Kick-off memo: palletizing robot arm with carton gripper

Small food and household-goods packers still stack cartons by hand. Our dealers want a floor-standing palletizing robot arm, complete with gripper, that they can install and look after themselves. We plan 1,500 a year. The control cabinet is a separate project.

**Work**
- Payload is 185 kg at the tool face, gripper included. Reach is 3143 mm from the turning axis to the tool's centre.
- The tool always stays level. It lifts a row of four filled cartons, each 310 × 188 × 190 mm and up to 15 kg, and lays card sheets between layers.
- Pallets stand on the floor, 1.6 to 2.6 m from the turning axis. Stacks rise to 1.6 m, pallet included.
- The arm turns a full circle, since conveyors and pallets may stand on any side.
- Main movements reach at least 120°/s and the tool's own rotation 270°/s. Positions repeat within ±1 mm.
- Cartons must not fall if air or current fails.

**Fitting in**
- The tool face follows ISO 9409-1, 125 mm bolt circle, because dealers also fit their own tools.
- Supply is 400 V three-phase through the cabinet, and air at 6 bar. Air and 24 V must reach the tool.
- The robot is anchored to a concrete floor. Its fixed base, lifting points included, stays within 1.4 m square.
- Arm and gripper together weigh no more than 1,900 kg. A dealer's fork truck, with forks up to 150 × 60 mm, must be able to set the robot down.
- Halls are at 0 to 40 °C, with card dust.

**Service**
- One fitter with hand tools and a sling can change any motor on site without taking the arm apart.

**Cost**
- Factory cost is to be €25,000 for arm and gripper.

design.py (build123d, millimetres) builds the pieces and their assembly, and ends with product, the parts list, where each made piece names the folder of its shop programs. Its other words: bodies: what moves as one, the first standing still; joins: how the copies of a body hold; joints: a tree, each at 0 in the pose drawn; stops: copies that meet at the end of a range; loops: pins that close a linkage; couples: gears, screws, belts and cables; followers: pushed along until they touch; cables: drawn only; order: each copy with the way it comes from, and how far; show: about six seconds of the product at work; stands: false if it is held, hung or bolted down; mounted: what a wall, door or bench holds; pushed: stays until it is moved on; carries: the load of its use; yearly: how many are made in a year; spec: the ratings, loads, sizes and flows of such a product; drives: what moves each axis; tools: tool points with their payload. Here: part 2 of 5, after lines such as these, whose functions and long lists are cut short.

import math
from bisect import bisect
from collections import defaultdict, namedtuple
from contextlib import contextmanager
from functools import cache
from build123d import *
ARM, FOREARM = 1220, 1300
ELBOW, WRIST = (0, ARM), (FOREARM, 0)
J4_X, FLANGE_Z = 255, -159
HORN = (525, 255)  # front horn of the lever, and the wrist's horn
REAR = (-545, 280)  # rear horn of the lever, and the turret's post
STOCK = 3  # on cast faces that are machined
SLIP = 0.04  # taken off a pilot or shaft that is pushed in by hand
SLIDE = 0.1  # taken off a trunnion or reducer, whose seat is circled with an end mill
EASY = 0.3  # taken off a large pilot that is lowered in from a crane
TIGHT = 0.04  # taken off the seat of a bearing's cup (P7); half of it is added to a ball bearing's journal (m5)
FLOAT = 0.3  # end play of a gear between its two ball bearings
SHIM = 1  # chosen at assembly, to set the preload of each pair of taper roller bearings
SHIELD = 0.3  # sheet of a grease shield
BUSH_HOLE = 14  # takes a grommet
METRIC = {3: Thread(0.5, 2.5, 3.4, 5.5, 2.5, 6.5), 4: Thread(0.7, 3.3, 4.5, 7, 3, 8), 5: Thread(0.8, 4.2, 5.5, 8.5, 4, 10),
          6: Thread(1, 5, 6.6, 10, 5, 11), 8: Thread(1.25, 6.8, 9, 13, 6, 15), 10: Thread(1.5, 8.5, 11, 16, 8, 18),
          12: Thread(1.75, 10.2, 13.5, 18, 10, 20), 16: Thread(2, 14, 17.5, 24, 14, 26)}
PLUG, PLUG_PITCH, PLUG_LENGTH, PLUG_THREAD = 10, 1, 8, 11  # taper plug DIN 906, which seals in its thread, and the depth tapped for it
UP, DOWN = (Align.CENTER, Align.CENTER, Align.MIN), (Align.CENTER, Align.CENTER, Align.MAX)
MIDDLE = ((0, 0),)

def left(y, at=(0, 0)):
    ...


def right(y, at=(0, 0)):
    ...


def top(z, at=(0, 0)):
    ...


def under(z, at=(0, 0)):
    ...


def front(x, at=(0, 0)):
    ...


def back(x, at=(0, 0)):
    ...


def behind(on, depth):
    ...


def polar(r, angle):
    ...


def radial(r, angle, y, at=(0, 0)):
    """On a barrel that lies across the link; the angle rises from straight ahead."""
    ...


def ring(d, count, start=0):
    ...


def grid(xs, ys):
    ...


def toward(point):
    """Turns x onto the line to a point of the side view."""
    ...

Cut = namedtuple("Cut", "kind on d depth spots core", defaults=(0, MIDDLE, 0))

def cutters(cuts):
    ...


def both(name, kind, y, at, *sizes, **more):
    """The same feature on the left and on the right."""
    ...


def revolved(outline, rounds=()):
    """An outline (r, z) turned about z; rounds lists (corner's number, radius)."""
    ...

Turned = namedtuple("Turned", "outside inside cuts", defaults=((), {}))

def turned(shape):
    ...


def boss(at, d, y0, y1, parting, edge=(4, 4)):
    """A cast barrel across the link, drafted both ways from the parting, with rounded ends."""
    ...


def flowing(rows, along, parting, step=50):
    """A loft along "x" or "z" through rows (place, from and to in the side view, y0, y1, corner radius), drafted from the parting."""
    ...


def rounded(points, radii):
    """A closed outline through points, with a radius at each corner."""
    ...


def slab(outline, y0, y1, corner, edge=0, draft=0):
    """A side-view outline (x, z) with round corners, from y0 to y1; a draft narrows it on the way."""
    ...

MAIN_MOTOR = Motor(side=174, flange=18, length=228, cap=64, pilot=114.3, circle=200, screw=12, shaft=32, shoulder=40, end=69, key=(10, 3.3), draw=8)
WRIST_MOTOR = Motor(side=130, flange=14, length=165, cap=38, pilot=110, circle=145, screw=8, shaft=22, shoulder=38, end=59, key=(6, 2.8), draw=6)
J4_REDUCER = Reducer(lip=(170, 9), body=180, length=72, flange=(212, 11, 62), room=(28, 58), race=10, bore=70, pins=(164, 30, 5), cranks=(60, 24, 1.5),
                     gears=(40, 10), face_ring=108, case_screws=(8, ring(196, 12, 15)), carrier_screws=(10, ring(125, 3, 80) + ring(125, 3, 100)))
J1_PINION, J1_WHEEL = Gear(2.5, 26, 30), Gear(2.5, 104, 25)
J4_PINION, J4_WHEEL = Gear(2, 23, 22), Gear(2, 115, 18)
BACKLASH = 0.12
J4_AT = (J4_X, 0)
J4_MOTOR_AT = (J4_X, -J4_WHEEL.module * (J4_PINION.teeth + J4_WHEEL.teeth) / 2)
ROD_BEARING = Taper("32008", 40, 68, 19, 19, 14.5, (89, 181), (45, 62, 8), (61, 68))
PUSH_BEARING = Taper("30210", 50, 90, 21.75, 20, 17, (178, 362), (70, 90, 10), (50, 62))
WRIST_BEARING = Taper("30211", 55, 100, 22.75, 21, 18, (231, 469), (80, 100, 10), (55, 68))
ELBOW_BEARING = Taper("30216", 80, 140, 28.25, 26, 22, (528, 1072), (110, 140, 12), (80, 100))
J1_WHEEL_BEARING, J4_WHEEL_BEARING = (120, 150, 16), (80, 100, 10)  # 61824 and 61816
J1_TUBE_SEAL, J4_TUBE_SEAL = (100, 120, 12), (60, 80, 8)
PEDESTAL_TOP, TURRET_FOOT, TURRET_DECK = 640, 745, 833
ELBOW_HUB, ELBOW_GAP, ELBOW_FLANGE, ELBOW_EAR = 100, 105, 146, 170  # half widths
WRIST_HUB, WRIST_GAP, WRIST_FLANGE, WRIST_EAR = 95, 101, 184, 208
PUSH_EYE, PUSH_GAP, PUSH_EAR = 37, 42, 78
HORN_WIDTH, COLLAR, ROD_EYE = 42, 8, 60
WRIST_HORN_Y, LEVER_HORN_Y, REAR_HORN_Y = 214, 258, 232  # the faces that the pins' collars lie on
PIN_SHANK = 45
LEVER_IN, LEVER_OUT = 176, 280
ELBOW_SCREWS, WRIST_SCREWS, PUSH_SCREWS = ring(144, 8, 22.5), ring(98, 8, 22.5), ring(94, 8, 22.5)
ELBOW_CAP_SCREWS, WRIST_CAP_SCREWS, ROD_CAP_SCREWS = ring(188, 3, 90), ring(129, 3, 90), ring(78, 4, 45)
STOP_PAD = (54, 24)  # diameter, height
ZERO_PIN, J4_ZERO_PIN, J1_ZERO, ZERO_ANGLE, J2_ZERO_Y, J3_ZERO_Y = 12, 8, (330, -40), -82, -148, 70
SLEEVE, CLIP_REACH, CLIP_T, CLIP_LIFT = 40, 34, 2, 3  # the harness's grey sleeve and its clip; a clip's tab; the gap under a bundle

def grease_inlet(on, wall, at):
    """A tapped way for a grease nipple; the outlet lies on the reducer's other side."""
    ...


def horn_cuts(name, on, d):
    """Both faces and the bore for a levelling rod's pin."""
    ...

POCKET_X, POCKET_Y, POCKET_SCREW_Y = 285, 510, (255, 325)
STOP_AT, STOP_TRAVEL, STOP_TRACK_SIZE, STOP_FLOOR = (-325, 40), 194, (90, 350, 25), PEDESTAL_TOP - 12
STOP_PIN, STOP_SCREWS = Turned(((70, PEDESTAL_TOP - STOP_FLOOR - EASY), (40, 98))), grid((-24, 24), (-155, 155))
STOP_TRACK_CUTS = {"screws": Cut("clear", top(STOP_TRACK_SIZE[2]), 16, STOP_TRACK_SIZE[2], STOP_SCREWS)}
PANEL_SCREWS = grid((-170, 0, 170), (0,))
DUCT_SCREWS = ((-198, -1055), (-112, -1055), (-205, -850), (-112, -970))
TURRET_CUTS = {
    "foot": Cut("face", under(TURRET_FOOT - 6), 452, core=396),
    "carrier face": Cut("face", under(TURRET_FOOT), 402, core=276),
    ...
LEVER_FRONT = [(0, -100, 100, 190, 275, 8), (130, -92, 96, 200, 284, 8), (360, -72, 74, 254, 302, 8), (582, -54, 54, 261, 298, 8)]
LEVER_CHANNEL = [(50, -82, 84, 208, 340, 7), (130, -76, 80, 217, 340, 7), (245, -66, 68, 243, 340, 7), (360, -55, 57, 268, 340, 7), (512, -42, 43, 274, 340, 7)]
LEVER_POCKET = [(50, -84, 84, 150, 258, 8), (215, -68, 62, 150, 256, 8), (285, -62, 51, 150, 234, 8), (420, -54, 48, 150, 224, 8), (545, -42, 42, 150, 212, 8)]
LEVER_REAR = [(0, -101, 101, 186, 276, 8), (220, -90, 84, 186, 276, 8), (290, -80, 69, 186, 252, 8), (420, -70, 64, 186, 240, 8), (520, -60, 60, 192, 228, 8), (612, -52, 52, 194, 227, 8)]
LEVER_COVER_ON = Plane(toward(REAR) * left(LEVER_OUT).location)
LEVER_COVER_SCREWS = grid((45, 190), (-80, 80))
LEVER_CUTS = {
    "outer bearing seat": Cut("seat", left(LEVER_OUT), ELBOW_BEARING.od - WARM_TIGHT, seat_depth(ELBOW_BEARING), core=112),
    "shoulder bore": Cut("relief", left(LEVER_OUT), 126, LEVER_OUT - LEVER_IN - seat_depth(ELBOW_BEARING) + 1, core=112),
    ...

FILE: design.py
@cache
def lever_casting():
    with BuildPart() as casting:
        add(toward(HORN) * flowing(LEVER_FRONT, "x", 0))
        add(toward(REAR) * flowing(LEVER_REAR, "x", 205))
        add(boss(HORN, 126, LEVER_HORN_Y - STOCK, LEVER_HORN_Y + HORN_WIDTH + 4, LEVER_HORN_Y + 10))
        add(boss(REAR, 118, REAR_HORN_Y - HORN_WIDTH - STOCK, REAR_HORN_Y + STOCK, 205))
        with Locations(LEVER_COVER_ON.offset(STOCK)):
            with Locations(*LEVER_COVER_SCREWS[2:]):
                Cone(14, 10, 80, align=DOWN)
        add([toward(HORN) * flowing(LEVER_CHANNEL, "x", 400), toward(REAR) * flowing(LEVER_POCKET, "x", 0) - boss((0, 0), 218, 140, 270, 400)], mode=Mode.SUBTRACT)
        add(boss((0, 0), 210, LEVER_IN - STOCK, LEVER_OUT + STOCK, 205, (8, 5)))
        add(left(0).location * revolved([(0, 160), (59, 160), (58, 205), (60, 295), (0, 295)]), mode=Mode.SUBTRACT)
    return casting.part


def make_elbow_lever():
    with BuildPart() as lever:
        add(lever_casting())
        add(cutters(LEVER_CUTS), mode=Mode.SUBTRACT)
    return lever.part


# ---------------------------------------------------------------- Levelling rods
ROD_EYE_D, ROD_SEAT = 98, 48
FRONT_ROD_Y, REAR_ROD_Y = 236, 272  # middle of each shank
REAR_SHANK = (24, 17)  # half depth and half width
FRONT_EYES = (right(LEVER_HORN_Y - COLLAR - ROD_EYE), left(WRIST_HORN_Y + COLLAR + ROD_EYE, WRIST))  # the faces that take the caps
REAR_EYES = (left(REAR_HORN_Y + COLLAR + ROD_EYE), left(REAR_HORN_Y + COLLAR + ROD_EYE, ELBOW))
ROD_DUCT_ON, ROD_DUCT_SCREWS = back(-22, (REAR_ROD_Y, ARM / 2)), grid((0,), (-370, -125, 125, 370))


def eye_cuts(eyes, across):
    """Two plugs, at that angle and opposite, open between the cups for greasing."""
    cuts = {}
    for end, on in zip(("first", "second"), eyes):
        cuts[f"{end} cap face"] = Cut("face", on, ROD_EYE_D + 6)
        cuts[f"{end} bearing seat"] = Cut("seat", on, ROD_BEARING.od - TIGHT, ROD_SEAT, core=48)
        cuts[f"{end} seal seat"] = Cut("seat", behind(on, ROD_EYE), ROD_BEARING.seal[1], ROD_EYE - ROD_SEAT + 2, core=48)
        cuts[f"{end} seal face"] = Cut("face", behind(on, ROD_EYE), ROD_EYE_D + 6)
        cuts[f"{end} cap screws"] = Cut("tap", on, 4, 9, ROD_CAP_SCREWS)
        gap = on.offset(ROD_BEARING.width - ROD_SEAT).origin
        for port, angle in (("inlet", across), ("outlet", across + 180)):
            cuts[f"{end} {port}"] = Cut("port", radial(ROD_EYE_D / 2 - 0.5, angle, gap.Y, (gap.X, gap.Z)), PLUG, 16)
    return cuts


ROD_BOSS_AT, ROD_BOSS_Y = (900, 0), FRONT_ROD_Y + 24  # a tapped boss on the front rod, for a user's hose clip
FRONT_ROD_CUTS = {**eye_cuts(FRONT_EYES, 90), "boss screw": Cut("tap", left(ROD_BOSS_Y, ROD_BOSS_AT), 6, 10)}
REAR_ROD_CUTS = {**eye_cuts(REAR_EYES, 0), "duct face": Cut("pad", ROD_DUCT_ON, 44, 880), "duct screws": Cut("tap", ROD_DUCT_ON, 6, 12, ROD_DUCT_SCREWS)}


def rod_casting(shank, eyes, parting):
    with BuildPart() as casting:
        add(shank)
        for on in eyes:
            at, way = (on.origin.X, on.origin.Z), on.z_dir.Y
            add(boss(at, ROD_EYE_D, *sorted((on.origin.Y + way * STOCK, on.origin.Y - way * (ROD_EYE + STOCK))), parting, (3, 3)))
            add(left(parting, at).location * revolved([(0, -60), (27, -60), (25, 0), (27, 60), (0, 60)]), mode=Mode.SUBTRACT)
    return casting.part


def front_rod_casting():
    rows = [(x, -half, half, FRONT_ROD_Y - 13, FRONT_ROD_Y + 13, 5) for x, half in ((20, 30), (130, 23), (FOREARM - 130, 23), (FOREARM - 20, 30))]
    shank = [flowing(rows, "x", FRONT_ROD_Y, 60), boss(ROD_BOSS_AT, 20, FRONT_ROD_Y, ROD_BOSS_Y, FRONT_ROD_Y, (2, 2))]
    return rod_casting(shank, FRONT_EYES, FRONT_ROD_Y)


def rear_rod_casting():
    deep, wide = REAR_SHANK
    return rod_casting(flowing([(z, -deep, deep, REAR_ROD_Y - wide, REAR_ROD_Y + wide, 4) for z in (20, ARM - 20)], "z", REAR_ROD_Y), REAR_EYES, REAR_ROD_Y)


def make_front_rod():
    with BuildPart() as rod:
        add(front_rod_casting())
        add(cutters(FRONT_ROD_CUTS), mode=Mode.SUBTRACT)
    return rod.part


def make_rear_rod():
    with BuildPart() as rod:
        add(rear_rod_casting())
        add(cutters(REAR_ROD_CUTS), mode=Mode.SUBTRACT)
    return rod.part


# ---------------------------------------------------------------- Wrist housing
TOOL_FLANGE_T = 18
J4_CARRIER = FLANGE_Z + TOOL_FLANGE_T
WRIST_SOLE, WRIST_FLOOR, WRIST_RIM, WRIST_LID = J4_CARRIER + J4_REDUCER.flange[2], -50, -5, 15
GEAR_CASE, PINION_CASE = (122, 140), (34, 56)  # inner and outer radius
WRIST_PLAN = [(84, -204), (200, -185), (335, -120), (398, -30), (388, 204), (84, 204)]
TRUSS = [(20, -70), (380, -70), (560, 230), (500, 280), (410, 228), (120, 52), (20, 52)]
TRUSS_Y = (174, 186)
TRUSS_WINDOWS = ([(165, 30), (298, 30), (312, 135)], [(352, 30), (408, 30), (492, 180), (440, 210), (350, 155)])
REAR_STRUT = [(40, 44), (124, 46), (420, 222), (500, 226), (520, 282), (507, 298), (116, 66), (40, 64)]  # it flares into the horn's boss
FRONT_STRUT = [(-70, 366, 390, 62, 203, 6), (240, 552, 576, 164, 210, 6)]
# An H of ribs on the floor ties both ears to the gear case and to each other: a cheek at each ear, and a bridge between them
YOKE_T, YOKE_Y, YOKE_X, YOKE_Z = 30, WRIST_GAP + 2, (20, 225), (-70, WRIST_RIM - 3)
BRIDGE_T, BRIDGE_X = 18, 82
LID_SCREWS = tuple(polar(131, a) for a in (-30, 10, 50, 90, 130, 170, 210))
LID_DOWEL, LID_DOWELS, LID_DOWEL_SEAT = (6, 20), (polar(131, 30), polar(131, 190)), 10  # a round dowel and a diamond pin
WRIST_CUTS = {
    "reducer face": Cut("face", under(WRIST_SOLE, J4_AT), 232, core=150),
    "reducer seat": Cut("seat", under(WRIST_SOLE, J4_AT), J4_REDUCER.body, WRIST_FLOOR - WRIST_SOLE + 2, core=170),
    "reducer screws": Cut("tap", under(WRIST_SOLE, J4_AT), 8, 21, J4_REDUCER.case_screws[1]),
    "rim": Cut("face", top(WRIST_RIM, J4_AT), 2 * GEAR_CASE[1] + 4, core=220),
    "pinion rim": Cut("face", top(WRIST_RIM, J4_MOTOR_AT), 2 * PINION_CASE[1] + 30),
    "lid screws": Cut("tap", top(WRIST_RIM, J4_AT), 6, 14, LID_SCREWS),
    "lid dowels": Cut("ream", top(WRIST_RIM, J4_AT), LID_DOWEL[0], LID_DOWEL_SEAT, LID_DOWELS),
    **both("ear face", "face", WRIST_EAR, (0, 0), 152, core=50),
    **both("flange recess", "bore", WRIST_EAR, (0, 0), 118, WRIST_EAR - WRIST_FLANGE, core=68),
    **both("trunnion seat", "seat", WRIST_FLANGE, (0, 0), WRIST_BEARING.seal[0], WRIST_FLANGE - WRIST_GAP + 2, core=68),
    **both("trunnion screws", "tap", WRIST_FLANGE, (0, 0), 8, 20, WRIST_SCREWS),
    "cap screws": Cut("tap", left(WRIST_EAR), 4, 10, WRIST_CAP_SCREWS),
    **horn_cuts("horn", left(WRIST_HORN_Y, HORN), 124),
    "zero hole": Cut("ream", left(TRUSS_Y[1], (J4_X, -35)), J4_ZERO_PIN, TRUSS_Y[1] - TRUSS_Y[0] + 1),
}


@cache
def wrist_casting():
    with BuildPart() as casting:
        extrude(Face(rounded([Vector(x, y, WRIST_SOLE + 2) for x, y in WRIST_PLAN], [24] * len(WRIST_PLAN))), 16, dir=(0, 0, 1))
        fillet(casting.edges().filter_by(Plane.XY), 4)
        add(slab(TRUSS, *TRUSS_Y, 10))
        add([slab(opening, TRUSS_Y[0] - 1, TRUSS_Y[1] + 1, 10) for opening in TRUSS_WINDOWS], mode=Mode.SUBTRACT)
        add(slab(REAR_STRUT, 152, 205, 6, 4))
        with BuildPart() as strut:
            add(flowing(FRONT_STRUT, "z", 175))
            with BuildSketch(front(350)) as opening:
                Polygon((98, -35), (158, -35), (158, 60), (128, 60), align=None)
                fillet(opening.vertices(), 10)
            extrude(amount=150, mode=Mode.SUBTRACT)
        add(slab([(20, -70), (215, -70), (215, -22), (110, -10), (20, 52)], -172, -152, 10, 4))  # web of the right ear
        add([boss((0, 0), 150, WRIST_GAP, WRIST_EAR + STOCK, 175), boss((0, 0), 150, -WRIST_EAR - STOCK, -WRIST_GAP, -175)])
        add(boss(HORN, 88, 120, WRIST_HORN_Y - HORN_WIDTH, 0), mode=Mode.SUBTRACT)  # room for the pin's plate
        add(boss(HORN, 116, WRIST_HORN_Y - HORN_WIDTH - STOCK, WRIST_HORN_Y + STOCK, 185))
        add([slab([(0, -73), (110, -76), (110, -58), (0, -58)], y0, y1, 4, 3) for y0, y1 in ((106, 201), (-201, -106))])
        with BuildPart() as yoke:
            with BuildSketch(top(YOKE_Z[0])) as ribs:
                with Locations((YOKE_X[0], YOKE_Y), (YOKE_X[0], -YOKE_Y - YOKE_T)):
                    Rectangle(YOKE_X[1] - YOKE_X[0], YOKE_T, align=Align.MIN)
                with Locations((BRIDGE_X, 0)):
                    Rectangle(BRIDGE_T, 2 * YOKE_Y + YOKE_T, align=(Align.MIN, Align.CENTER))
                fillet(ribs.vertices(), 10)
            extrude(amount=YOKE_Z[1] - YOKE_Z[0], taper=1.5)
            fillet(yoke.faces().sort_by(Axis.Z)[-1].edges(), 4)
        for x in (215, 285):  # gussets
            with BuildSketch(front(x)):
                Polygon((130, -65), (201, -65), (201, -56), (184, 22), (177, 22), (177, -14), (130, -14), align=None)
            extrude(amount=12)
        with Locations(top(WRIST_SOLE - STOCK, J4_AT)):
            Cylinder(112, 10, align=UP)
        for grow, z0, z1, mode in ((1, WRIST_SOLE + 8, WRIST_RIM + STOCK, Mode.ADD), (0, WRIST_FLOOR, 10, Mode.SUBTRACT)):
            with BuildSketch(top(z0)):
                with Locations(J4_AT):
                    Circle(GEAR_CASE[grow])
                with Locations(J4_MOTOR_AT):
                    Circle(PINION_CASE[grow])
            extrude(amount=z1 - z0, mode=mode)
        with Locations(top(WRIST_FLOOR - 10, J4_MOTOR_AT)):
            Cylinder(24, 12, align=UP, mode=Mode.SUBTRACT)
        with Locations(top(WRIST_FLOOR, J4_AT)):
            Cylinder(86, 80, mode=Mode.SUBTRACT)
        with Locations(left(0)):
            Cylinder(35, 2 * WRIST_EAR + 20, mode=Mode.SUBTRACT)
    return casting.part


def make_wrist_housing():
    with BuildPart() as housing:
        add(wrist_casting())
        add(cutters(WRIST_CUTS), mode=Mode.SUBTRACT)
    return housing.part


# ---------------------------------------------------------------- Shafts and caps of the pivots
JOURNAL = 0.02  # taken off a journal whose cone slides up to its shim


def cone_back(half, bearing):
    return half - bearing.seal[2] - 1


ELBOW_END = cone_back(ELBOW_HUB, ELBOW_BEARING) - ELBOW_BEARING.cone  # where each trunnion ends, from the middle plane
WRIST_END = cone_back(WRIST_HUB, WRIST_BEARING) - WRIST_BEARING.cone
LEVER_CONES = (LEVER_IN + ELBOW_BEARING.seal[2] + 1, cone_back(LEVER_OUT, ELBOW_BEARING))
ELBOW_WAY, WRIST_WAY = 44, 34  # bores for the harness
END_RING_SCREWS, PIN_SCREWS = ring(62, 6), ring(26, 3, 90)
PUSH_END = 50
PIN_COLLAR = HORN_WIDTH - 0.5
PIN_SHOULDER = PIN_COLLAR + COLLAR + ROD_EYE - ROD_SEAT
PIN_LENGTH = PIN_SHOULDER + 2 * ROD_BEARING.width


def trunnion(bearing, reach, flange, way, size, screws, outboard=(), **cuts):
    steps = ((bearing.bore - JOURNAL, bearing.cone + SHIM), (bearing.seal[0] - SLIDE, reach), (flange[0], reach + flange[1]), *outboard)
    return Turned(steps, ((way, steps[-1][1]),), {"flange screws": Cut("clear", top(reach + flange[1]), size, flange[1], screws), **cuts})


ELBOW_TRUNNION = trunnion(ELBOW_BEARING, ELBOW_FLANGE - ELBOW_END, (168, 13), ELBOW_WAY, 10, ELBOW_SCREWS)
LEVER_TRUNNION = trunnion(ELBOW_BEARING, ELBOW_FLANGE - ELBOW_END, (168, 13), ELBOW_WAY, 10, ELBOW_SCREWS,
                          ((ELBOW_BEARING.seal[0] - SLIP, LEVER_CONES[0] - ELBOW_END), (ELBOW_BEARING.bore - JOURNAL, LEVER_CONES[1] + SHIM - ELBOW_END)),
                          ring=Cut("tap", top(LEVER_CONES[1] + SHIM - ELBOW_END), 8, 19, END_RING_SCREWS))
WRIST_TRUNNION = trunnion(WRIST_BEARING, WRIST_FLANGE - WRIST_END, (116, 12), WRIST_WAY, 8, WRIST_SCREWS)
LEVER_END_RING = Turned(((ELBOW_BEARING.seal[0] - SLIP, 18),), ((ELBOW_WAY, 18),), {"screws": Cut("clear", top(18), 8, 18, END_RING_SCREWS)})
PUSH_CONE = cone_back(PUSH_EYE, PUSH_BEARING)
PUSH_SHAFT = Turned(((PUSH_BEARING.bore - JOURNAL, PUSH_END + PUSH_CONE), (PUSH_BEARING.seal[0] - SLIP, PUSH_END + PUSH_EAR), (116, PUSH_END + PUSH_EAR + 10)), (),
                    {"flange screws": Cut("clear", top(PUSH_END + PUSH_EAR + 10), 10, 10, PUSH_SCREWS), "end screw": Cut("tap", under(0), 16, 29)})
PUSH_SLEEVE = Turned(((PUSH_BEARING.seal[0] - SLIP, PUSH_EAR + 0.5 - PUSH_CONE - SHIM), (100, 59)),  # it bottoms on the shaft's end and floats in the fork's ear
                     ((PUSH_BEARING.bore, PUSH_END - PUSH_CONE - SHIM), (METRIC[16].clear, 43), (28, 59)))
ROD_PIN = Turned(((PIN_SHANK - SLIP, PIN_COLLAR), (86, PIN_COLLAR + COLLAR - 1), (ROD_BEARING.seal[0], PIN_SHOULDER), (ROD_BEARING.bore - JOURNAL, PIN_LENGTH)), (),
                 {"plate screws": Cut("tap", under(0), 8, 16, PIN_SCREWS), "washer screw": Cut("tap", top(PIN_LENGTH), 8, 18)})
ROD_SPIGOT = ROD_SEAT - 2 * ROD_BEARING.width
CAP_SPIGOT = ROD_SPIGOT - SHIM
ROD_CAP = Turned(((ROD_BEARING.od - TIGHT - 2 * SLIP, CAP_SPIGOT), (91, CAP_SPIGOT + 5)), ((ROD_BEARING.shim[0], CAP_SPIGOT + 1), (0, CAP_SPIGOT + 5)),
                 {"screws": Cut("csk", top(CAP_SPIGOT + 5), 4, 5, ROD_CAP_SCREWS)})


def make_elbow_trunnion():
    return turned(ELBOW_TRUNNION)


def make_lever_trunnion():
    return turned(LEVER_TRUNNION)


def make_wrist_trunnion():
    return turned(WRIST_TRUNNION)


def make_lever_end_ring():
    return turned(LEVER_END_RING)


def make_push_shaft():
    return turned(PUSH_SHAFT)


def make_push_sleeve():
    return turned(PUSH_SLEEVE)


def make_rod_pin():
    return turned(ROD_PIN)


def make_rod_cap():
    return turned(ROD_CAP)


# ---------------------------------------------------------------- J1 stop, cable tubes, tool flange and gripper adapter
J1_TUBE_DROP, J1_TUBE_FLANGE, J4_TUBE_SEAT, TOOL_WAY = 249, 8, 11, 50
J1_TUBE_LENGTH = J1_TUBE_DROP + J1_TUBE_FLANGE
J1_TUBE = Turned(((J1_TUBE_SEAL[0], 40), (J1_TUBE_SEAL[0] + 2 - SLIDE, J1_TUBE_DROP), (136, J1_TUBE_LENGTH)), ((90, J1_TUBE_LENGTH - 11), (96, J1_TUBE_LENGTH)),
                 {"screws": Cut("clear", top(J1_TUBE_LENGTH), 5, J1_TUBE_FLANGE, TURRET_CUTS["tube screws"].spots)})
J4_TUBE = Turned(((J4_TUBE_SEAL[0] + 0.09, 168),), ((TOOL_WAY, 168),))  # pressed into the tool flange
TOOL_SCREWS, TOOL_DOWEL, TOOL_PILOT, TOOL_RECESS = ring(125, 6), polar(62.5, 30), (100, 3), 80  # ISO 9409-1-125-6-M10
TOOL_PIN, TOOL_PIN_SEAT = (10, 20), 10  # a diamond pin, which clocks the adapter on its pilot
TOOL_FACE = top(TOOL_PILOT[1] + TOOL_FLANGE_T)
TOOL_RIM, J4_OUTLET = front(80, (0, 12)).location, 150  # J4's grease leaves at its lowest point, through the flange's rim
TOOL_FLANGE = Turned(((TOOL_PILOT[0] - SLIP, TOOL_PILOT[1]), (160, 21)), ((J4_TUBE_SEAL[0], J4_TUBE_SEAT), (TOOL_WAY, 13), (TOOL_RECESS, 21)),
                     {"carrier screws": Cut("sunk", TOOL_FACE, 10, TOOL_FLANGE_T, J4_REDUCER.carrier_screws[1], 11),
                      "tool screws": Cut("tap", TOOL_FACE, 10, TOOL_FLANGE_T + 3, TOOL_SCREWS), "dowel": Cut("ream", TOOL_FACE, TOOL_PIN[0], TOOL_PIN_SEAT, (TOOL_DOWEL,)),
                      "outlet": Cut("port", Plane(Rot(0, 0, J4_OUTLET) * TOOL_RIM), PLUG, 35.5), "outlet way": Cut("drill", under(0, polar(45.5, J4_OUTLET)), 6, 10),
                      "zero hole": Cut("ream", Plane(Rot(0, 0, -90) * TOOL_RIM), J4_ZERO_PIN, 12)})
ADAPTER_HEIGHT, ADAPTER_SCREWS = 135, ring(78, 6, 30)
DECK_PILOT, DECK_DOWEL, DECK_DOWELS = (60, 5), (10, 28), ring(78, 2)  # the two dowels alone carry J4's peak torque
ADAPTER_TOP = DECK_PILOT[1] + ADAPTER_HEIGHT
ADAPTER = Turned(((DECK_PILOT[0] - SLIP, DECK_PILOT[1]), (102, ADAPTER_TOP - 15), (150, ADAPTER_TOP), (TOOL_RECESS - SLIP, ADAPTER_TOP + 5)), ((TOOL_WAY, ADAPTER_TOP + 5),),
                 {"tool screws": Cut("clear", top(ADAPTER_TOP), 10, 15, TOOL_SCREWS), "dowel": Cut("ream", top(ADAPTER_TOP), TOOL_PIN[0], 16, ((TOOL_DOWEL[0], -TOOL_DOWEL[1]),)),
                  "frame screws": Cut("tap", under(DECK_PILOT[1]), 10, 26, ADAPTER_SCREWS), "frame dowels": Cut("ream", under(DECK_PILOT[1]), DECK_DOWEL[0], DECK_DOWEL[1] / 2, DECK_DOWELS),
                  "hose ways": Cut("drill", front(51, (0, DECK_PILOT[1])), 25, 34, ((0, 40), (0, 80)))})


def make_stop_pin():
    return turned(STOP_PIN)


def stop_track_blank():
    wide, long, _ = STOP_TRACK_SIZE
    pin = STOP_PIN.outside[1][0]
    with BuildSketch() as blank:
        RectangleRounded(wide, long, 8)
        SlotOverall(STOP_TRAVEL + pin, pin + 2 * EASY, rotation=90, mode=Mode.SUBTRACT)
    return blank.sketch


def make_stop_track():
    return plate(stop_track_blank(), STOP_TRACK_SIZE[2], STOP_TRACK_CUTS)


def make_j1_cable_tube():
    return turned(J1_TUBE)


def make_j4_cable_tube():
    return turned(J4_TUBE)


def make_tool_flange():
    return turned(TOOL_FLANGE)


def make_gripper_adapter():
    return turned(ADAPTER)


# ---------------------------------------------------------------- Spur stages of J1 and J4
# Bores, journals and bolting faces are ground after hardening. At 13 and 10 m/s the flanks want honing as well; they are left as hobbed
def tip_d(gear):
    return gear.module * (gear.teeth + 2)


def keyway(motor):
    """Width, and reach from the axis, to DIN 6885."""
    return motor.key[0], motor.shaft / 2 + motor.key[1]


J1_WHEEL_Z, J4_WHEEL_Z = 765, -43
J1_WHEEL_BLANK = Turned(((tip_d(J1_WHEEL), J1_WHEEL.width), (128, 36), (J1_WHEEL_BEARING[0] + TIGHT / 2, 52)), ((126, 5), (106, 52)),
                        {"screws": Cut("clear", top(J1_WHEEL.width), 8, J1_WHEEL.width, ring(165, 8))})
J4_WHEEL_BLANK = Turned(((tip_d(J4_WHEEL), J4_WHEEL.width), (86, 38), (J4_WHEEL_BEARING[0] + TIGHT / 2, 48)), ((76, 5), (63, 48)),
                        {"screws": Cut("clear", top(J4_WHEEL.width), 6, J4_WHEEL.width, ring(108, 6))})
J1_PINION_BLANK = Turned(((tip_d(J1_PINION), J1_PINION.width),), ((MAIN_MOTOR.shaft, J1_PINION.width),))
J4_PINION_BLANK = Turned(((tip_d(J4_PINION), J4_PINION.width),), ((WRIST_MOTOR.shaft, J4_PINION.width),))


def toothed(blank, gear, motor=None):
    """The blank with 20 degree involute teeth, one of them on +x, and a keyway if it sits on a motor."""
    pitch = gear.module * gear.teeth / 2
    base, root, past = pitch * math.cos(math.radians(20)), pitch - 1.25 * gear.module, pitch + 1.1 * gear.module

    def flank(r):
        roll = [math.tan(a) - a for a in (math.acos(min(base / r, 1)), math.radians(20))]
        return math.degrees((math.pi * gear.module / 2 + BACKLASH) / (2 * pitch) + roll[0] - roll[1])

    with BuildSketch() as gap:
        with BuildLine():
            one, other = ([polar(r, way * flank(r)) for r in (root, pitch, past)] for way in (1, -1))
            ThreePointArc(*one)
            ThreePointArc(*other)
            Line(one[0], other[0])
            Line(one[2], other[2])
        make_face()
    with BuildPart() as wheel:
        add(turned(blank))
        with BuildSketch():
            with PolarLocations(0, gear.teeth, 180 / gear.teeth):
                add(gap.sketch)
            if motor:
                Rectangle(*keyway(motor)[::-1], align=(Align.MIN, Align.CENTER))
        extrude(amount=gear.width, mode=Mode.SUBTRACT)
    return wheel.part


def make_j1_centre_gear():
    return toothed(J1_WHEEL_BLANK, J1_WHEEL)


def make_j4_centre_gear():
    return toothed(J4_WHEEL_BLANK, J4_WHEEL)


def make_j1_pinion():
    return toothed(J1_PINION_BLANK, J1_PINION, MAIN_MOTOR)


def make_j4_pinion():
    return toothed(J4_PINION_BLANK, J4_PINION, WRIST_MOTOR)


# ---------------------------------------------------------------- Laser-cut discs: diameter, thickness, holes cut with them (d, places), countersunk holes
Disc = namedtuple("Disc", "d t holes cuts", defaults=((), {}))
WRIST_CAP = Disc(143, 4, cuts={"screws": Cut("csk", top(4), 4, 4, WRIST_CAP_SCREWS)})
ELBOW_CAP = Disc(204, 4, cuts={"screws": Cut("csk", top(4), 4, 4, ELBOW_CAP_SCREWS)})
PIN_PLATE = Disc(76, 10, ((METRIC[8].clear, PIN_SCREWS),))
ROD_SHIM = Disc(ROD_BEARING.shim[1] - 0.4, SHIM, ((ROD_BEARING.shim[0], MIDDLE),))  # it lies on the cup alone, clear of the cage
END_WASHER = Disc(46, 4, ((METRIC[8].clear, MIDDLE),))
PINION_WASHER = Disc(32, 4, ((METRIC[6].clear, MIDDLE),))
COMB_RING = Disc(J1_TUBE.outside[-1][0], 4, ((80, MIDDLE), (METRIC[5].clear, TURRET_CUTS["tube screws"].spots)))


def disc_blank(shape):
    with BuildSketch() as blank:
        Circle(shape.d / 2)
        for d, places in shape.holes:
            with Locations(*places):
                Circle(d / 2, mode=Mode.SUBTRACT)
    return blank.sketch


def plate(blank, thickness, cuts):
    with BuildPart() as piece:
        extrude(blank, thickness, dir=(0, 0, 1))
        if cuts:
            add(cutters(cuts), mode=Mode.SUBTRACT)
    return piece.part


def make_wrist_cap():
    return plate(disc_blank(WRIST_CAP), WRIST_CAP.t, WRIST_CAP.cuts)


def make_elbow_cap():
    return plate(disc_blank(ELBOW_CAP), ELBOW_CAP.t, ELBOW_CAP.cuts)


def make_pin_plate():
    return plate(disc_blank(PIN_PLATE), PIN_PLATE.t, {})


def make_rod_shim():
    return plate(disc_blank(ROD_SHIM), ROD_SHIM.t, {})


def make_comb_ring():
    return plate(disc_blank(COMB_RING), COMB_RING.t, {})


def make_end_washer():
    return plate(disc_blank(END_WASHER), END_WASHER.t, {})


def make_pinion_washer():
    return plate(disc_blank(PINION_WASHER), PINION_WASHER.t, {})


# ---------------------------------------------------------------- Rubber comb that holds the harness; a ring squeezes it onto a shoulder in the J1 tube
HARNESS = {"J3 power": (14, 0), "J3 encoder": (8, 47), "J4 power": (10, 81), "wrist signals": (10, 120),
           "J1 encoder": (8, 154), "J1 power": (14, 201), "J2 encoder": (8, 248), "J2 power": (14, 295)}  # diameter, and angle round the air hose
HOSE, COMB_R, COMB_T, COMB_Z = 8, 28, 12, TURRET_DECK - J1_TUBE_DROP + J1_TUBE.inside[0][1]


def comb_blank():
    with BuildSketch() as blank:
        Circle(J1_TUBE.inside[1][0] / 2 + 1)
        with Locations(Rot(0, 0, 101)):
            Circle(HOSE / 2, mode=Mode.SUBTRACT)
            Rectangle(50, 1.5, align=(Align.MIN, Align.CENTER), mode=Mode.SUBTRACT)
        for d, angle in HARNESS.values():
            with PolarLocations(COMB_R, 1, angle):
                Circle(d / 2, mode=Mode.SUBTRACT)
                Rectangle(COMB_R, 1.5, align=(Align.MIN, Align.CENTER), mode=Mode.SUBTRACT)
    return blank.sketch


def make_cable_comb():
    return plate(comb_blank(), COMB_T, {})


# ---------------------------------------------------------------- Lid of the wrist's gear case; it carries the J4 motor
LID_T, LID_MOTOR = WRIST_LID - WRIST_RIM, (0, J4_MOTOR_AT[1])
BRACKET_AT, WRIST_JUNCTION_Z, LID_CLIP = (35, 95), 80, (-66, -40)
LID_CUTS = {
    "motor seat": Cut("seat", top(LID_T, LID_MOTOR), WRIST_MOTOR.pilot, 6, core=56),
    "seal seat": Cut("seat", top(LID_T), *J4_TUBE_SEAL[1:], core=66),
    "motor screws": Cut("tap", top(LID_T, LID_MOTOR), 8, 13, ring(WRIST_MOTOR.circle, 4, 45)),
    "screws": Cut("clear", top(LID_T), 6, LID_T, LID_SCREWS),
    "dowels": Cut("ream", top(LID_T), LID_DOWEL[0], LID_T + 1, LID_DOWELS),
    "bracket screws": Cut("tap", top(LID_T), 6, 12, grid((BRACKET_AT[0] - 20, BRACKET_AT[0] + 20), BRACKET_AT[1:])),
    "clip screw": Cut("tap", top(LID_T, LID_CLIP), 6, 12),
    **grease_inlet(top(LID_T), LID_T, (100, 10)),
    "bearing seat": Cut("seat", under(0), J4_WHEEL_BEARING[1], J4_WHEEL_BEARING[2] + FLOAT, core=66),
    "bearing relief": Cut("relief", under(J4_WHEEL_BEARING[2]), 92, 1, core=66),
}


def lid_blank():
    with BuildSketch() as blank:
        Circle(GEAR_CASE[1])
        with Locations(LID_MOTOR):
            RectangleRounded(136, 136, 10)
            Circle(28, mode=Mode.SUBTRACT)
        Circle(33, mode=Mode.SUBTRACT)
    return blank.sketch


def make_wrist_lid():
    return plate(lid_blank(), LID_T, LID_CUTS)


# ---------------------------------------------------------------- Sheet and plate
# A panel's outline runs anticlockwise; holes are (d, places), windows (middle, width, height). A fold leaves it between two points of that outline
# and carries the next panel, whose x runs back along the fold and whose y leads away from it. Inner radii are one thickness.
Panel = namedtuple("Panel", "outline holes folds windows corner", defaults=((), (), (), 0))
Fold = namedtuple("Fold", "start end angle panel")
Sheet = namedtuple("Sheet", "t panel cuts", defaults=({},))


def oblong(x0, y0, x1, y1):
    return [(x0, y0), (x1, y0), (x1, y1), (x0, y1)]


def flap(start, end, angle, reach, holes=(), folds=()):
    return Fold(start, end, angle, Panel(oblong(0, 0, math.dist(start, end), reach), holes, folds))


def fold_edge(fold):
    return Pos(*fold.end) * Rot(0, 0, math.degrees(math.atan2(fold.start[1] - fold.end[1], fold.start[0] - fold.end[0])))


def panel_face(panel):
    with BuildSketch() as face:
        Polygon(*panel.outline, align=None)
        if panel.corner:
            fillet(face.vertices(), panel.corner)
        for d, places in panel.holes:
            with Locations(*places):
                Circle(d / 2, mode=Mode.SUBTRACT)
        for middle, wide, high in panel.windows:
            with Locations(middle):
                RectangleRounded(wide, high, 4, mode=Mode.SUBTRACT)
    return face.face()


def panel_solids(panel, t, place=Location()):
    yield place * Solid.extrude(panel_face(panel), (0, 0, t))
    for fold in panel.folds:
        edge, hinge = place * fold_edge(fold), 2 * t if fold.angle > 0 else -t
        section = Face(Wire.make_polygon([(x, 0, z) for x, z in oblong(0, 0, math.dist(fold.start, fold.end), t)]))
        yield edge * Solid.revolve(section, abs(fold.angle), Axis((0, 0, hinge), (fold.angle, 0, 0)))
        yield from panel_solids(fold.panel, t, edge * Pos(0, 0, hinge) * Rot(fold.angle, 0, 0) * Pos(0, 0, -hinge))

def folded(sheet):
    solids = list(panel_solids(sheet.panel, sheet.t))
    with BuildPart() as piece:
        add(solids)
        if sheet.cuts:
            add(cutters(sheet.cuts), mode=Mode.SUBTRACT)
    return piece.part


def tapped(t, size, places):
    return Cut("tap", top(t), size, t + 2 * METRIC[size].pitch, places)


BOX_HIGH, BOX_HALF, BOX_FROM, BOX_TO, BOX_T = 110, 62, 10, 300, 1.5  # the cable box on the lever


def box_wall(way):
    """A side of the cable box, with its foot; way is 1 or -1."""
    ends = [(BOX_TO, way * BOX_HALF), (BOX_FROM + 3, way * BOX_HALF)][::way]
    drop = BOX_HIGH - 3 * BOX_T
    outline = [(way * (x - ends[1][0]), y) for x, y in ((BOX_FROM + 3, 0), (BOX_TO, 0), (BOX_TO, 65), (235, drop), (-80, drop))][::way]
    foot = [(way * (x - ends[1][0]), drop) for x in (210, 25)][::way]
    return Fold(*ends, -90, Panel(outline, folds=(flap(*foot, 90, 23, ((7, grid((20, 165), (80 - BOX_HALF - 3 * BOX_T,))),)),)))


BOX_CLIP, BOX_CLIP_TURN = (288, -12), 18  # the clip in the box's mouth: its screw, and the sleeve's slant
SADDLE, SADDLE_GROOVE, SADDLE_SCREWS = (52, 56, 15), (30, 9), grid((-20.5, 20.5), (-20, 0, 20))  # clamps the wrist's three lines against a duct
SADDLE_CUTS = {"groove": Cut("pad", top(SADDLE[2] - SADDLE_GROOVE[1]), SADDLE_GROOVE[0], SADDLE[1] + 40), "screws": tapped(SADDLE[2], 5, SADDLE_SCREWS)}


def saddle_holes(x, y, across=False):
    return METRIC[5].clear, [(x + v, y + u) if across else (x + u, y + v) for u, v in SADDLE_SCREWS]


LEVER_BOX = Sheet(BOX_T, Panel(oblong(BOX_FROM, -BOX_HALF, BOX_TO, BOX_HALF), ((7, (BOX_CLIP,)),),
                               folds=(flap((BOX_FROM, BOX_HALF - 1), (BOX_FROM, 1 - BOX_HALF), -48, 140), box_wall(1), box_wall(-1))))
DUCT_STANDOFF, DUCT_CLIP, DUCT_SADDLE = 55, (-160, 1098), 1000
DUCT_CLIP_SCREWS = ((DUCT_CLIP[0] + CLIP_REACH, -DUCT_CLIP[1]),)
TURRET_DUCT = Sheet(3, Panel([(-218, -1115), (-100, -1115), (-100, -897), (170, -897), (170, -832), (-218, -832)],
                             ((7, DUCT_SCREWS + DUCT_CLIP_SCREWS), saddle_holes(DUCT_CLIP[0], -DUCT_SADDLE)),
                             (flap((-218, -832), (-218, -1115), -90, 42), flap((-100, -1115), (-100, -915), -90, 42))))
ROD_CLIP = (78, 480)  # out from the rod's middle, and along it
ROD_CLIP_SCREWS = grid((CLIP_REACH - ROD_CLIP[0],), (-ROD_CLIP[1], ROD_CLIP[1]))
ROD_SADDLE = (66, 370, 38)  # out from the rod's middle, along it, and ahead of the bend
ROD_EAR = [(-ROD_SADDLE[0], ROD_SADDLE[1] + 30), (-ROD_SADDLE[0], ROD_SADDLE[1] - 30)]
ROD_EARS = tuple(flap(*ends, -90, ROD_SADDLE[2] + 28, (saddle_holes(30, ROD_SADDLE[2], across=True),)) for ends in (ROD_EAR, [(x, -y) for x, y in ROD_EAR[::-1]]))
ROD_DUCT_END = [(14, 430), (-16, 430), (-34, 497), (-102, 497), (-102, 463), (-56, 415), (-56, 400), *ROD_EAR, (-56, 340), (-32, 275), (-32, 260), (-40, 260)]
ROD_DUCT = Sheet(3, Panel(ROD_DUCT_END + [(x, -y) for x, y in ROD_DUCT_END[::-1]], ((7, ROD_DUCT_SCREWS + ROD_CLIP_SCREWS),),
                          (*ROD_EARS, flap((-40, 260), (-40, -260), -90, 38, folds=(flap((520, 38), (0, 38), -90, 20),)))))
WRIST_JUNCTION_SCREWS = grid((0,), (WRIST_JUNCTION_Z - 50, WRIST_JUNCTION_Z + 50))
WRIST_BRACKET = Sheet(3, Panel([(-45, 0), (45, 0), (45, 150), (35, 160), (-35, 160), (-45, 150)], ((5.5, WRIST_JUNCTION_SCREWS),),
                               (flap((-32, 0), (32, 0), 90, 28, ((7, grid((12, 52), (17,))),)),)))
SOCKET_Z, SOCKETS, BATTERY_AT, AIR_INLET = -105, (-130, -40), 110, (20, -105)  # on the connector panel
PANEL_T, PANEL_LOW, SHELF, SHELF_CLIP = 4, -180, 107, -265  # a shelf, bent in and down from the panel's lower edge, carries the harness's clip
SHELF_FLAT = SHELF - 3 * PANEL_T
SHELF_LEG = flap((75, SHELF_FLAT), (0, SHELF_FLAT), 90, 90, ((7, ((50 - CLIP_REACH, PANEL_LOW - 3 * PANEL_T - SHELF_CLIP),)),))
CONNECTOR_PANEL = Sheet(PANEL_T, Panel(oblong(-195, PANEL_LOW, 195, 20), ((9, PANEL_SCREWS), (12.5, ((BATTERY_AT, SOCKET_Z), AIR_INLET))),
                                       (flap((-25, PANEL_LOW), (50, PANEL_LOW), -90, SHELF_FLAT, folds=(SHELF_LEG,)),),
                                       [((x, SOCKET_Z), 36, 88) for x in SOCKETS]),
                        {"socket screws": tapped(PANEL_T, 4, [(x + u, SOCKET_Z + v) for x in SOCKETS for u, v in grid((-16, 16), (-51.5, 51.5))]),
                         "battery screws": tapped(PANEL_T, 4, grid((BATTERY_AT,), (SOCKET_Z - 52, SOCKET_Z + 52)))})
POCKET_TUBE, POCKET_LENGTH = (200, 100, 8, 16), 96  # width, height, wall, corner
POCKET_FOOT = Sheet(20, Panel(oblong(-55, 225, 55, 610), ((18, grid((0,), POCKET_SCREW_Y)),)))


def make_lever_cable_box():
    return folded(LEVER_BOX)


def make_turret_duct():
    return folded(TURRET_DUCT)


def make_rod_duct():
    return folded(ROD_DUCT)


def make_lead_saddle():
    with BuildPart() as saddle:
        Box(*SADDLE, align=UP)
        add(cutters(SADDLE_CUTS), mode=Mode.SUBTRACT)
    return saddle.part


def make_wrist_bracket():
    return folded(WRIST_BRACKET)


def make_connector_panel():
    return folded(CONNECTOR_PANEL)


def make_pocket_foot():
    return folded(POCKET_FOOT)


def make_fork_pocket():
    wide, high, wall, corner = POCKET_TUBE
    with BuildPart() as pocket:
        with BuildSketch(Plane.YZ):
            RectangleRounded(wide, high, corner)
            RectangleRounded(wide - 2 * wall, high - 2 * wall, corner - wall, mode=Mode.SUBTRACT)
        extrude(amount=POCKET_LENGTH / 2, both=True)
    return pocket.part


# ---------------------------------------------------------------- Gripper: z = 0 is the tool flange, the jaw opens toward +x
GRIP_HALF, GRIP_REACH, DECK_T, HEAD_T, BACK_T, PLATE_T, RIB_T, PAD_T = 380, 228, 20, 15, 15, 10, 8, 5
DECK_Z, GRIP_BOTTOM, PAD_HIGH = -ADAPTER_HEIGHT - DECK_T, -547, 175
CARTON, CARTON_Z, CARTON_COUNT = (310, 188, 190), -597, 4
BACK_X = -212  # inner face of the fixed plate
JAW_X = BACK_X + CARTON[0] + 2 * PAD_T  # inner face of the moving plate
RAIL_X, RAIL_Y, RAIL_LENGTH, RAIL_HOLES, GUIDE_HIGH = 70, 152, 280, (-120, -60, 0, 60, 120), 30  # profile rail 20
CARRIAGES, CARRIAGE_SCREWS, CARRIAGE_THREAD = (28, 113), grid((-18, 18), (-16, 16)), 6  # two on each rail take the jaw's moment
RAIL_WIDE, CARRIAGE_WIDE, GUIDE_SEAT, SEAT_SPARE = 20, 44, 2, 6  # the seats are milled after welding; rails, and the left carriages, lie against an edge
RAIL_Z = DECK_Z + GUIDE_SEAT
DECK_TOOLING = grid((-30, 190), (-215, 215))  # holes that hold the deck in the welding and milling fixtures
HEAD_Z, HEAD_LENGTH = RAIL_Z - GUIDE_HIGH + GUIDE_SEAT - HEAD_T, JAW_X + 60
RIB_PITCH, RIB_COUNT = 148, 6
GUSSETS, DECK_THREAD = (-300, -123, 123, 300), 12  # the gussets share the clamp's moment evenly
CYLINDER_Z, CYLINDER_SIDE, CYLINDER_LENGTH, CYLINDER_SCREWS, STROKE, SQUEEZE = -305, 95.5, 154, grid((-36, 36), (-36, 36)), 100, 50  # ISO 21287, bore 80
ROD_OUT, PORT, ELBOW_FITTING = 10, (9.73, 0.907), (23.5, 15)  # the rod's shoulder; G1/8; reach and height of a push-in elbow
CYLINDER_PORTS = [left(CYLINDER_SIDE / 2, (0, z)) for z in (8.2, CYLINDER_LENGTH - 8.2)]  # the first opens the jaw, the second closes it
PILOT_OUT, PILOT_HIGH = 16, 25  # the pilot tube's outlet on the elbow: how far along and how high; it still passes the jaw plate's window
BUSHES, BUSH_Z = (100, -100, -122), CYLINDER_Z + CYLINDER_SIDE / 2 + ELBOW_FITTING[1]  # where two hoses and the switch's lead pass the jaw
CYLINDER_PLATE_SCREWS = grid((-50, 50), (-60, 60))
ROD_TIP = JAW_X + PLATE_T - CYLINDER_LENGTH - ROD_OUT - SQUEEZE
COUPLER, COUPLER_STUD = 46, 16  # the floating joint on the piston rod
TIE_LENGTH = ROD_TIP - COUPLER - BACK_X
CUP_Y, CUP_Z, CUP_BLOCK, CUP_OUT = 332, -500, (50, 26, 40), 25
CUP_SCREWS = [(way * CUP_Y + u, CUP_Z) for way in (-1, 1) for u in (-17, 17)]
JUNCTION_AT, JUNCTION, JUNCTION_SCREWS = (-130, -170), (150, 230, 85), grid((-55, 55), (-80, 80))
VALVE_AT, EJECTOR_AT, VALVE_SCREWS, SENSOR_POST, SENSOR_Z = (120, -250), (120, 250), grid((-11, 11), (0,)), (190, -75), 98

GRIPPER_DECK = Sheet(DECK_T, Panel(oblong(-GRIP_REACH, -GRIP_HALF, GRIP_REACH, GRIP_HALF), ((TOOL_WAY, MIDDLE),), corner=1), {
    "tooling holes": Cut("clear", under(0), 6, DECK_T, DECK_TOOLING),
    "adapter seat": Cut("relief", under(0), DECK_PILOT[0], DECK_T + 0.5, core=TOOL_WAY),
    "adapter screws": Cut("clear", under(0), 10, DECK_T, ADAPTER_SCREWS),
    "adapter dowels": Cut("ream", under(0), DECK_DOWEL[0], DECK_T + 1, DECK_DOWELS),
    "rail seats": Cut("pad", under(GUIDE_SEAT), RAIL_LENGTH + 20, RAIL_WIDE + SEAT_SPARE, grid((RAIL_X,), (-RAIL_Y - SEAT_SPARE / 2, RAIL_Y + SEAT_SPARE / 2))),
    "rail screws": Cut("tap", under(GUIDE_SEAT), 5, DECK_THREAD, grid([RAIL_X + x for x in RAIL_HOLES], (-RAIL_Y, RAIL_Y))),
    "box screws": Cut("tap", top(DECK_T), 5, DECK_THREAD, [(JUNCTION_AT[0] + u, JUNCTION_AT[1] + v) for u, v in JUNCTION_SCREWS]),
    "valve screws": Cut("tap", top(DECK_T), 4, DECK_THREAD, [(x + u, y + v) for x, y in (VALVE_AT, EJECTOR_AT) for u, v in VALVE_SCREWS]),
    "post screws": Cut("tap", top(DECK_T), 6, DECK_THREAD, grid((SENSOR_POST[0] - 20,), (SENSOR_POST[1] - 20, SENSOR_POST[1] + 20)))})
BACK_PLATE = Sheet(BACK_T, Panel(oblong(-GRIP_HALF, GRIP_BOTTOM, GRIP_HALF, DECK_Z)),
                   {"cup screws": tapped(BACK_T, 5, CUP_SCREWS), "tie rod screw": Cut("clear", top(BACK_T), 10, BACK_T, ((0, CYLINDER_Z),))})
BACK_GUSSET = Sheet(BACK_T, Panel([(0, GRIP_BOTTOM + PAD_HIGH + 2), (4, GRIP_BOTTOM + PAD_HIGH + 2), (70, DECK_Z), (0, DECK_Z)]))  # it runs out thin, for the weld's life
JAW_PLATE = Sheet(PLATE_T, Panel(oblong(-GRIP_HALF, GRIP_BOTTOM, GRIP_HALF, HEAD_Z), ((BUSH_HOLE, grid(BUSHES, (BUSH_Z,))),),
                                 windows=[((0, CYLINDER_Z), 100, 100), ((0, CYLINDER_Z + 54), 26, 40)]),
                  {"cup screws": tapped(PLATE_T, 5, CUP_SCREWS), "cylinder screws": tapped(PLATE_T, 6, [(u, CYLINDER_Z + v) for u, v in CYLINDER_PLATE_SCREWS])})
JAW_HEAD = Sheet(HEAD_T, Panel(oblong(0, -GRIP_HALF, HEAD_LENGTH, GRIP_HALF)),
                 {"carriage seats": Cut("pad", top(HEAD_T - GUIDE_SEAT), HEAD_LENGTH + 24, CARRIAGE_WIDE + SEAT_SPARE, grid((HEAD_LENGTH / 2,), (-RAIL_Y, RAIL_Y - SEAT_SPARE / 2))),
                  "carriage screws": Cut("clear", top(HEAD_T - GUIDE_SEAT), 5, HEAD_T - GUIDE_SEAT, [(x + u, y + v) for x, y in grid(CARRIAGES, (-RAIL_Y, RAIL_Y)) for u, v in CARRIAGE_SCREWS])})
JAW_RIB = Sheet(RIB_T, Panel([(0, GRIP_BOTTOM + 6), (14, GRIP_BOTTOM + 6), (22, -340), (44, -225), (44, HEAD_Z), (0, HEAD_Z)]))
CYLINDER_PLATE = Sheet(HEAD_T, Panel(oblong(-62, -70, 62, 76)), {"cylinder screws": Cut("clear", top(HEAD_T), 10, HEAD_T, CYLINDER_SCREWS),
                                                                "jaw screws": Cut("clear", top(HEAD_T), 6, HEAD_T, CYLINDER_PLATE_SCREWS)})
GRIP_PAD = Sheet(PAD_T, Panel(oblong(-GRIP_HALF, GRIP_BOTTOM, GRIP_HALF, GRIP_BOTTOM + PAD_HIGH)))
SENSOR_SCREWS = grid((-36, 36), (SENSOR_Z,))
SENSOR_BRACKET = Sheet(3, Panel(oblong(-45, 0, 45, 115), ((4.5, SENSOR_SCREWS),), (flap((-32, 0), (32, 0), -90, 28, ((7, grid((12, 52), (17,))),)),)))
TIE_ROD = Turned(((25, TIE_LENGTH),), (), {"plate screw": Cut("tap", under(0), 10, 20), "coupler": Cut("tap", top(TIE_LENGTH), 12, 21)})
CUP_HOLDER_CUTS = {"screws": Cut("sunk", top(CUP_BLOCK[2]), 5, CUP_BLOCK[2], grid((-17, 17), (0,)), 24),
                   "stem": Cut("tap", left(CUP_BLOCK[1] / 2, (0, CUP_OUT)), 12, CUP_BLOCK[1] + 4)}


def make_gripper_deck():
    return folded(GRIPPER_DECK)


def make_back_plate():
    return folded(BACK_PLATE)


def make_back_gusset():
    return folded(BACK_GUSSET)


def make_jaw_plate():
    return folded(JAW_PLATE)


def make_jaw_head():
    return folded(JAW_HEAD)


def make_jaw_rib():
    return folded(JAW_RIB)


def make_cylinder_plate():
    return folded(CYLINDER_PLATE)


def make_grip_pad():
    return folded(GRIP_PAD)


def make_sensor_bracket():
    return folded(SENSOR_BRACKET)


def make_tie_rod():
    return turned(TIE_ROD)


def make_cup_holder():
    with BuildPart() as holder:
        Box(*CUP_BLOCK, align=UP)
        add(cutters(CUP_HOLDER_CUTS), mode=Mode.SUBTRACT)
    return holder.part


BOARD, BOARD_SCREWS, BOARD_Z = (80, 100, 1.6), grid((-34, 34), (-44, 44)), 14
TERMINALS = {"robot": ((22, 30), 6), "ejector": ((22, 6), 2), "sensors": ((22, -13), 4), "valve": ((22, -32), 2)}  # middle, poles


def make_terminal_board():
    with BuildPart() as board:
        with BuildSketch():
            Rectangle(*BOARD[:2])
            with Locations(*BOARD_SCREWS):
                Circle(1.6, mode=Mode.SUBTRACT)
        extrude(amount=BOARD[2])
    return board.part


# ---------------------------------------------------------------- Standard parts
def tube(bore, d, z0, z1):
    return revolved(oblong(bore / 2, min(z0, z1), d / 2, max(z0, z1)))


def make_screw(d, length):
    """ISO 4762."""
    size = METRIC[d]
    with BuildPart() as screw:
        add(revolved([(0, -length), (d / 2 - 0.5, -length), (d / 2, 0.5 - length), (d / 2, 0), (size.head / 2, 0), (size.head / 2, 0.9 * d), (size.head / 2 - 0.1 * d, d), (0, d)]))
        with BuildSketch(top(d)):
            RegularPolygon(size.key / 2, 6, major_radius=False)
        extrude(amount=-0.55 * d, mode=Mode.SUBTRACT)
    return screw.part


def make_countersunk_screw(d=4, length=12):
    """ISO 10642."""
    with BuildPart() as screw:
        add(revolved([(0, -length), (d / 2, -length), (d / 2, -0.62 * d), (1.12 * d, 0), (0, 0)]))
        with BuildSketch():
            RegularPolygon(1.25, 6, major_radius=False)
        extrude(amount=-1.8, mode=Mode.SUBTRACT)
    return screw.part


def socketed(outline, rounds, key, high, deep):
    with BuildPart() as screw:
        add(revolved(outline, rounds))
        with BuildSketch(top(high)):
            RegularPolygon(key / 2, 6, major_radius=False)
        extrude(amount=-deep, mode=Mode.SUBTRACT)
    return screw.part


def make_button_screw():
    """ISO 7380 M8 x 20."""
    return socketed([(0, -20), (4, -20), (4, 0), (7, 0), (7, 1.2), (3.2, 4.4), (0, 4.4)], [(4, 1)], 5, 4.4, 3)


def make_grease_plug():
    """DIN 906 M10 x 1, which seals in its tapered thread."""
    return socketed([(0, -PLUG_LENGTH), (PLUG / 2, -PLUG_LENGTH), (PLUG / 2, 0), (0, 0)], [(1, 0.6), (2, 0.6)], 5, 0, 4)  # at the major diameter


def make_lock_nut(d):
    """ISO 10511."""
    flats, steel, high = {4: (7, 3.2, 5), 5: (8, 4.7, 6.2), 6: (10, 5.2, 7)}[d]
    with BuildPart() as nut:
        with BuildSketch():
            RegularPolygon(flats / 2, 6, major_radius=False)
        extrude(amount=steel)
        Cylinder(0.45 * flats, high, align=UP)
        Cylinder(d / 2, high, align=UP, mode=Mode.SUBTRACT)
    return nut.part


WASHER, TOOTHED_WASHER, LUG_T = (10.5, 20, 2), (8.4, 15, 0.8), 1.2  # ISO 7089; DIN 6798 A, pressed flat; the tongue of a DIN 46234 ring terminal


def make_washer(bore, d, thickness, teeth=0):
    with BuildPart() as washer:
        add(tube(bore, d, 0, thickness))
        if teeth:
            with PolarLocations(d / 2, teeth):
                Box(3, 0.6, thickness, align=UP, mode=Mode.SUBTRACT)
    return washer.part


def make_earth_lug():
    with BuildPart() as lug:
        add([tube(8.4, 16, 0, LUG_T), front(12, (0, 3.6)).location * tube(0, 7, 0, 10)])
        with Locations((10, 0)):
            Box(8, 6, LUG_T, align=UP)
    return lug.part


def make_shim(bore, d):
    """DIN 988."""
    return tube(bore + 0.1, d - 0.2, 0, SHIM)


def make_grease_shield(bearing):
    """Clamped behind the cup; its lip runs on the small face of the cone."""
    rim, lip, face = bearing.od / 2 - 0.2, bearing.bore / 2 + 3, bearing.width - bearing.cone - 0.05
    return revolved([(rim, -SHIELD), (rim, 0), (lip + SHIELD, 0), (lip + SHIELD, face), (lip, face), (lip, -SHIELD)])


def make_dowel(d, length):
    return turned(Turned(((d, length),)))


PIN_LAND, PIN_WAIST = 0.125, 0.8  # of a diamond pin, in diameters


def make_diamond_pin(d, length, shank):
    """A round shank, and a head that bears on two lands only; its four flats leave it room along x."""
    land, waist = PIN_LAND * d / 2, PIN_WAIST * d / 2
    with BuildPart() as pin:
        add(turned(Turned(((d, shank), (d - SLIP, length)))))
        with BuildSketch(top(shank)):
            Circle(d)
            Polygon((waist, 0), (land, d / 2), (-land, d / 2), (-waist, 0), (-land, -d / 2), (land, -d / 2), align=None, mode=Mode.SUBTRACT)
        extrude(amount=length - shank, mode=Mode.SUBTRACT)
    return pin.part


def raceway(bearing, z):
    return bearing.od / 2 - 0.2 * (bearing.od - bearing.bore) + 0.25 * z


def make_bearing_cup(bearing):
    return revolved([(raceway(bearing, 0), 0), (bearing.od / 2 - 1, 0), (bearing.od / 2, 1), (bearing.od / 2, bearing.cup), (raceway(bearing, bearing.cup), bearing.cup)])


def make_bearing_cone(bearing):
    # The inner ring with its ribs; rollers and cage are one band
    r, face, low, high = bearing.bore / 2, bearing.width - bearing.cone, bearing.width - 0.87 * bearing.cone, bearing.width - 0.2 * bearing.cone
    rib = 0.13 * (bearing.od - bearing.bore)
    return revolved([(r, face), (r + rib, face), (r + rib, low + 1), (raceway(bearing, low) - 0.04, low), (raceway(bearing, high - 1) - 0.04, high - 1),
                     (r + 2 * rib, high), (r + 2 * rib, bearing.width), (r + 1, bearing.width), (r, bearing.width - 1)])


def ball_row(bore, od, width, play=0):
    return Pos(0, 0, width / 2) * Solid.make_torus((bore + od) / 4, min(od - bore, 2 * width) / 7 + play)


def make_outer_ring(bore, od, width):
    with BuildPart() as outer:
        add(tube(od - 0.35 * (od - bore), od, 0, width))
        add(ball_row(bore, od, width, 0.05), mode=Mode.SUBTRACT)
    return outer.part


def make_inner_ring(bore, od, width):
    # With its row of balls as one ring
    with BuildPart() as inner:
        add([tube(bore, bore + 0.35 * (od - bore), 0, width), ball_row(bore, od, width)])
    return inner.part


def make_lip_seal(shaft, bore, width):
    """DIN 3760 A, at its free size; the air side lies on z = 0 and the lip points to -z."""
    r, room = shaft / 2, (bore - shaft) / 2
    section = [(0.2, 0), (1 + 0.15 / room, 0), (1 + 0.15 / room, 0.9), (0.93, 1), (0.72, 1), (0.72, 0.3), (0.3, 0.3), (0.33, 0.9), (0.18, 0.9), (-0.3 / room, 0.7), (0.18, 0.3)]
    return revolved([(r + a * room, -b * width) for a, b in section])


def make_o_ring(d):
    """2.5 mm cord in a groove 2 deep; the bore of d squeezes it by a fifth."""
    with BuildPart() as cord:
        Torus(d / 2 - 0.75, 1.25)
    return cord.part


def make_stop_pad():
    r, high = STOP_PAD[0] / 2, STOP_PAD[1]
    return revolved([(0, -20), (5, -20), (5, 0), (r, 0), (r - 1, high), (0, high)], [(4, 3)])


def hexagon_fitting(thread, deep, flats, high, head):
    """A threaded stub below z = 0, a hexagon on it, and a turned head (r, z) above."""
    with BuildPart() as fitting:
        with BuildSketch():
            RegularPolygon(flats / 2, 6, major_radius=False)
        extrude(amount=high)
        Cylinder(thread / 2, deep, align=DOWN)
        if head:
            add(revolved([(0, high), *head, (0, head[-1][1])]))
    return fitting.part


def make_grease_nipple():
    return hexagon_fitting(6, 5.5, 7, 3, [(2.4, 3), (2.4, 6), (3.25, 7), (3.25, 8), (1.6, 10.5)])


def make_air_inlet():
    return hexagon_fitting(12, 14, 19, 8, [(8, 8), (8, 26)])


def make_bulkhead_nut():
    """ISO 4035 M12."""
    with BuildPart() as nut:
        with BuildSketch():
            RegularPolygon(9, 6, major_radius=False)
            Circle(6, mode=Mode.SUBTRACT)
        extrude(amount=6)
    return nut.part


def make_standoff():
    with BuildPart() as standoff:
        add(hexagon_fitting(6, 10, 10, DUCT_STANDOFF, None))
        add(tube(0, 6, DUCT_STANDOFF - 12, DUCT_STANDOFF), mode=Mode.SUBTRACT)
    return standoff.part


def make_rod_coupler():
    return hexagon_fitting(12, COUPLER_STUD, 19, 8, [(7, 8), (7, 12), (16, 12), (16, COUPLER - 2), (14, COUPLER), (6, COUPLER), (6, COUPLER + COUPLER_STUD)])


def make_end_bush(bore):
    """Pushed into a bore below z = 0; its rounded mouth keeps a sleeve off the steel edge."""
    r = bore / 2
    return revolved([(r - 3, -15), (r - 0.5, -15), (r + 0.05, -13), (r + 0.05, 0), (r + 2, 0), (r + 2, 6), (r - 3, 6)], [(0, 1.5), (5, 0.8), (6, 4)])


def make_clip(size):
    """A lined P-clip on z = 0, its screw at the origin and the sleeve along y."""
    with BuildPart() as clip:
        with BuildSketch(Plane.XZ):
            Polygon(*oblong(-size.reach, 0, 8, CLIP_T), align=None)
            with Locations((-size.reach, size.d / 2 + CLIP_LIFT)):
                Circle(size.d / 2 + 2.5)
                Circle(size.d / 2, mode=Mode.SUBTRACT)
        extrude(amount=7.5, both=True)
        Cylinder(3.3, 10, mode=Mode.SUBTRACT)
    return clip.part
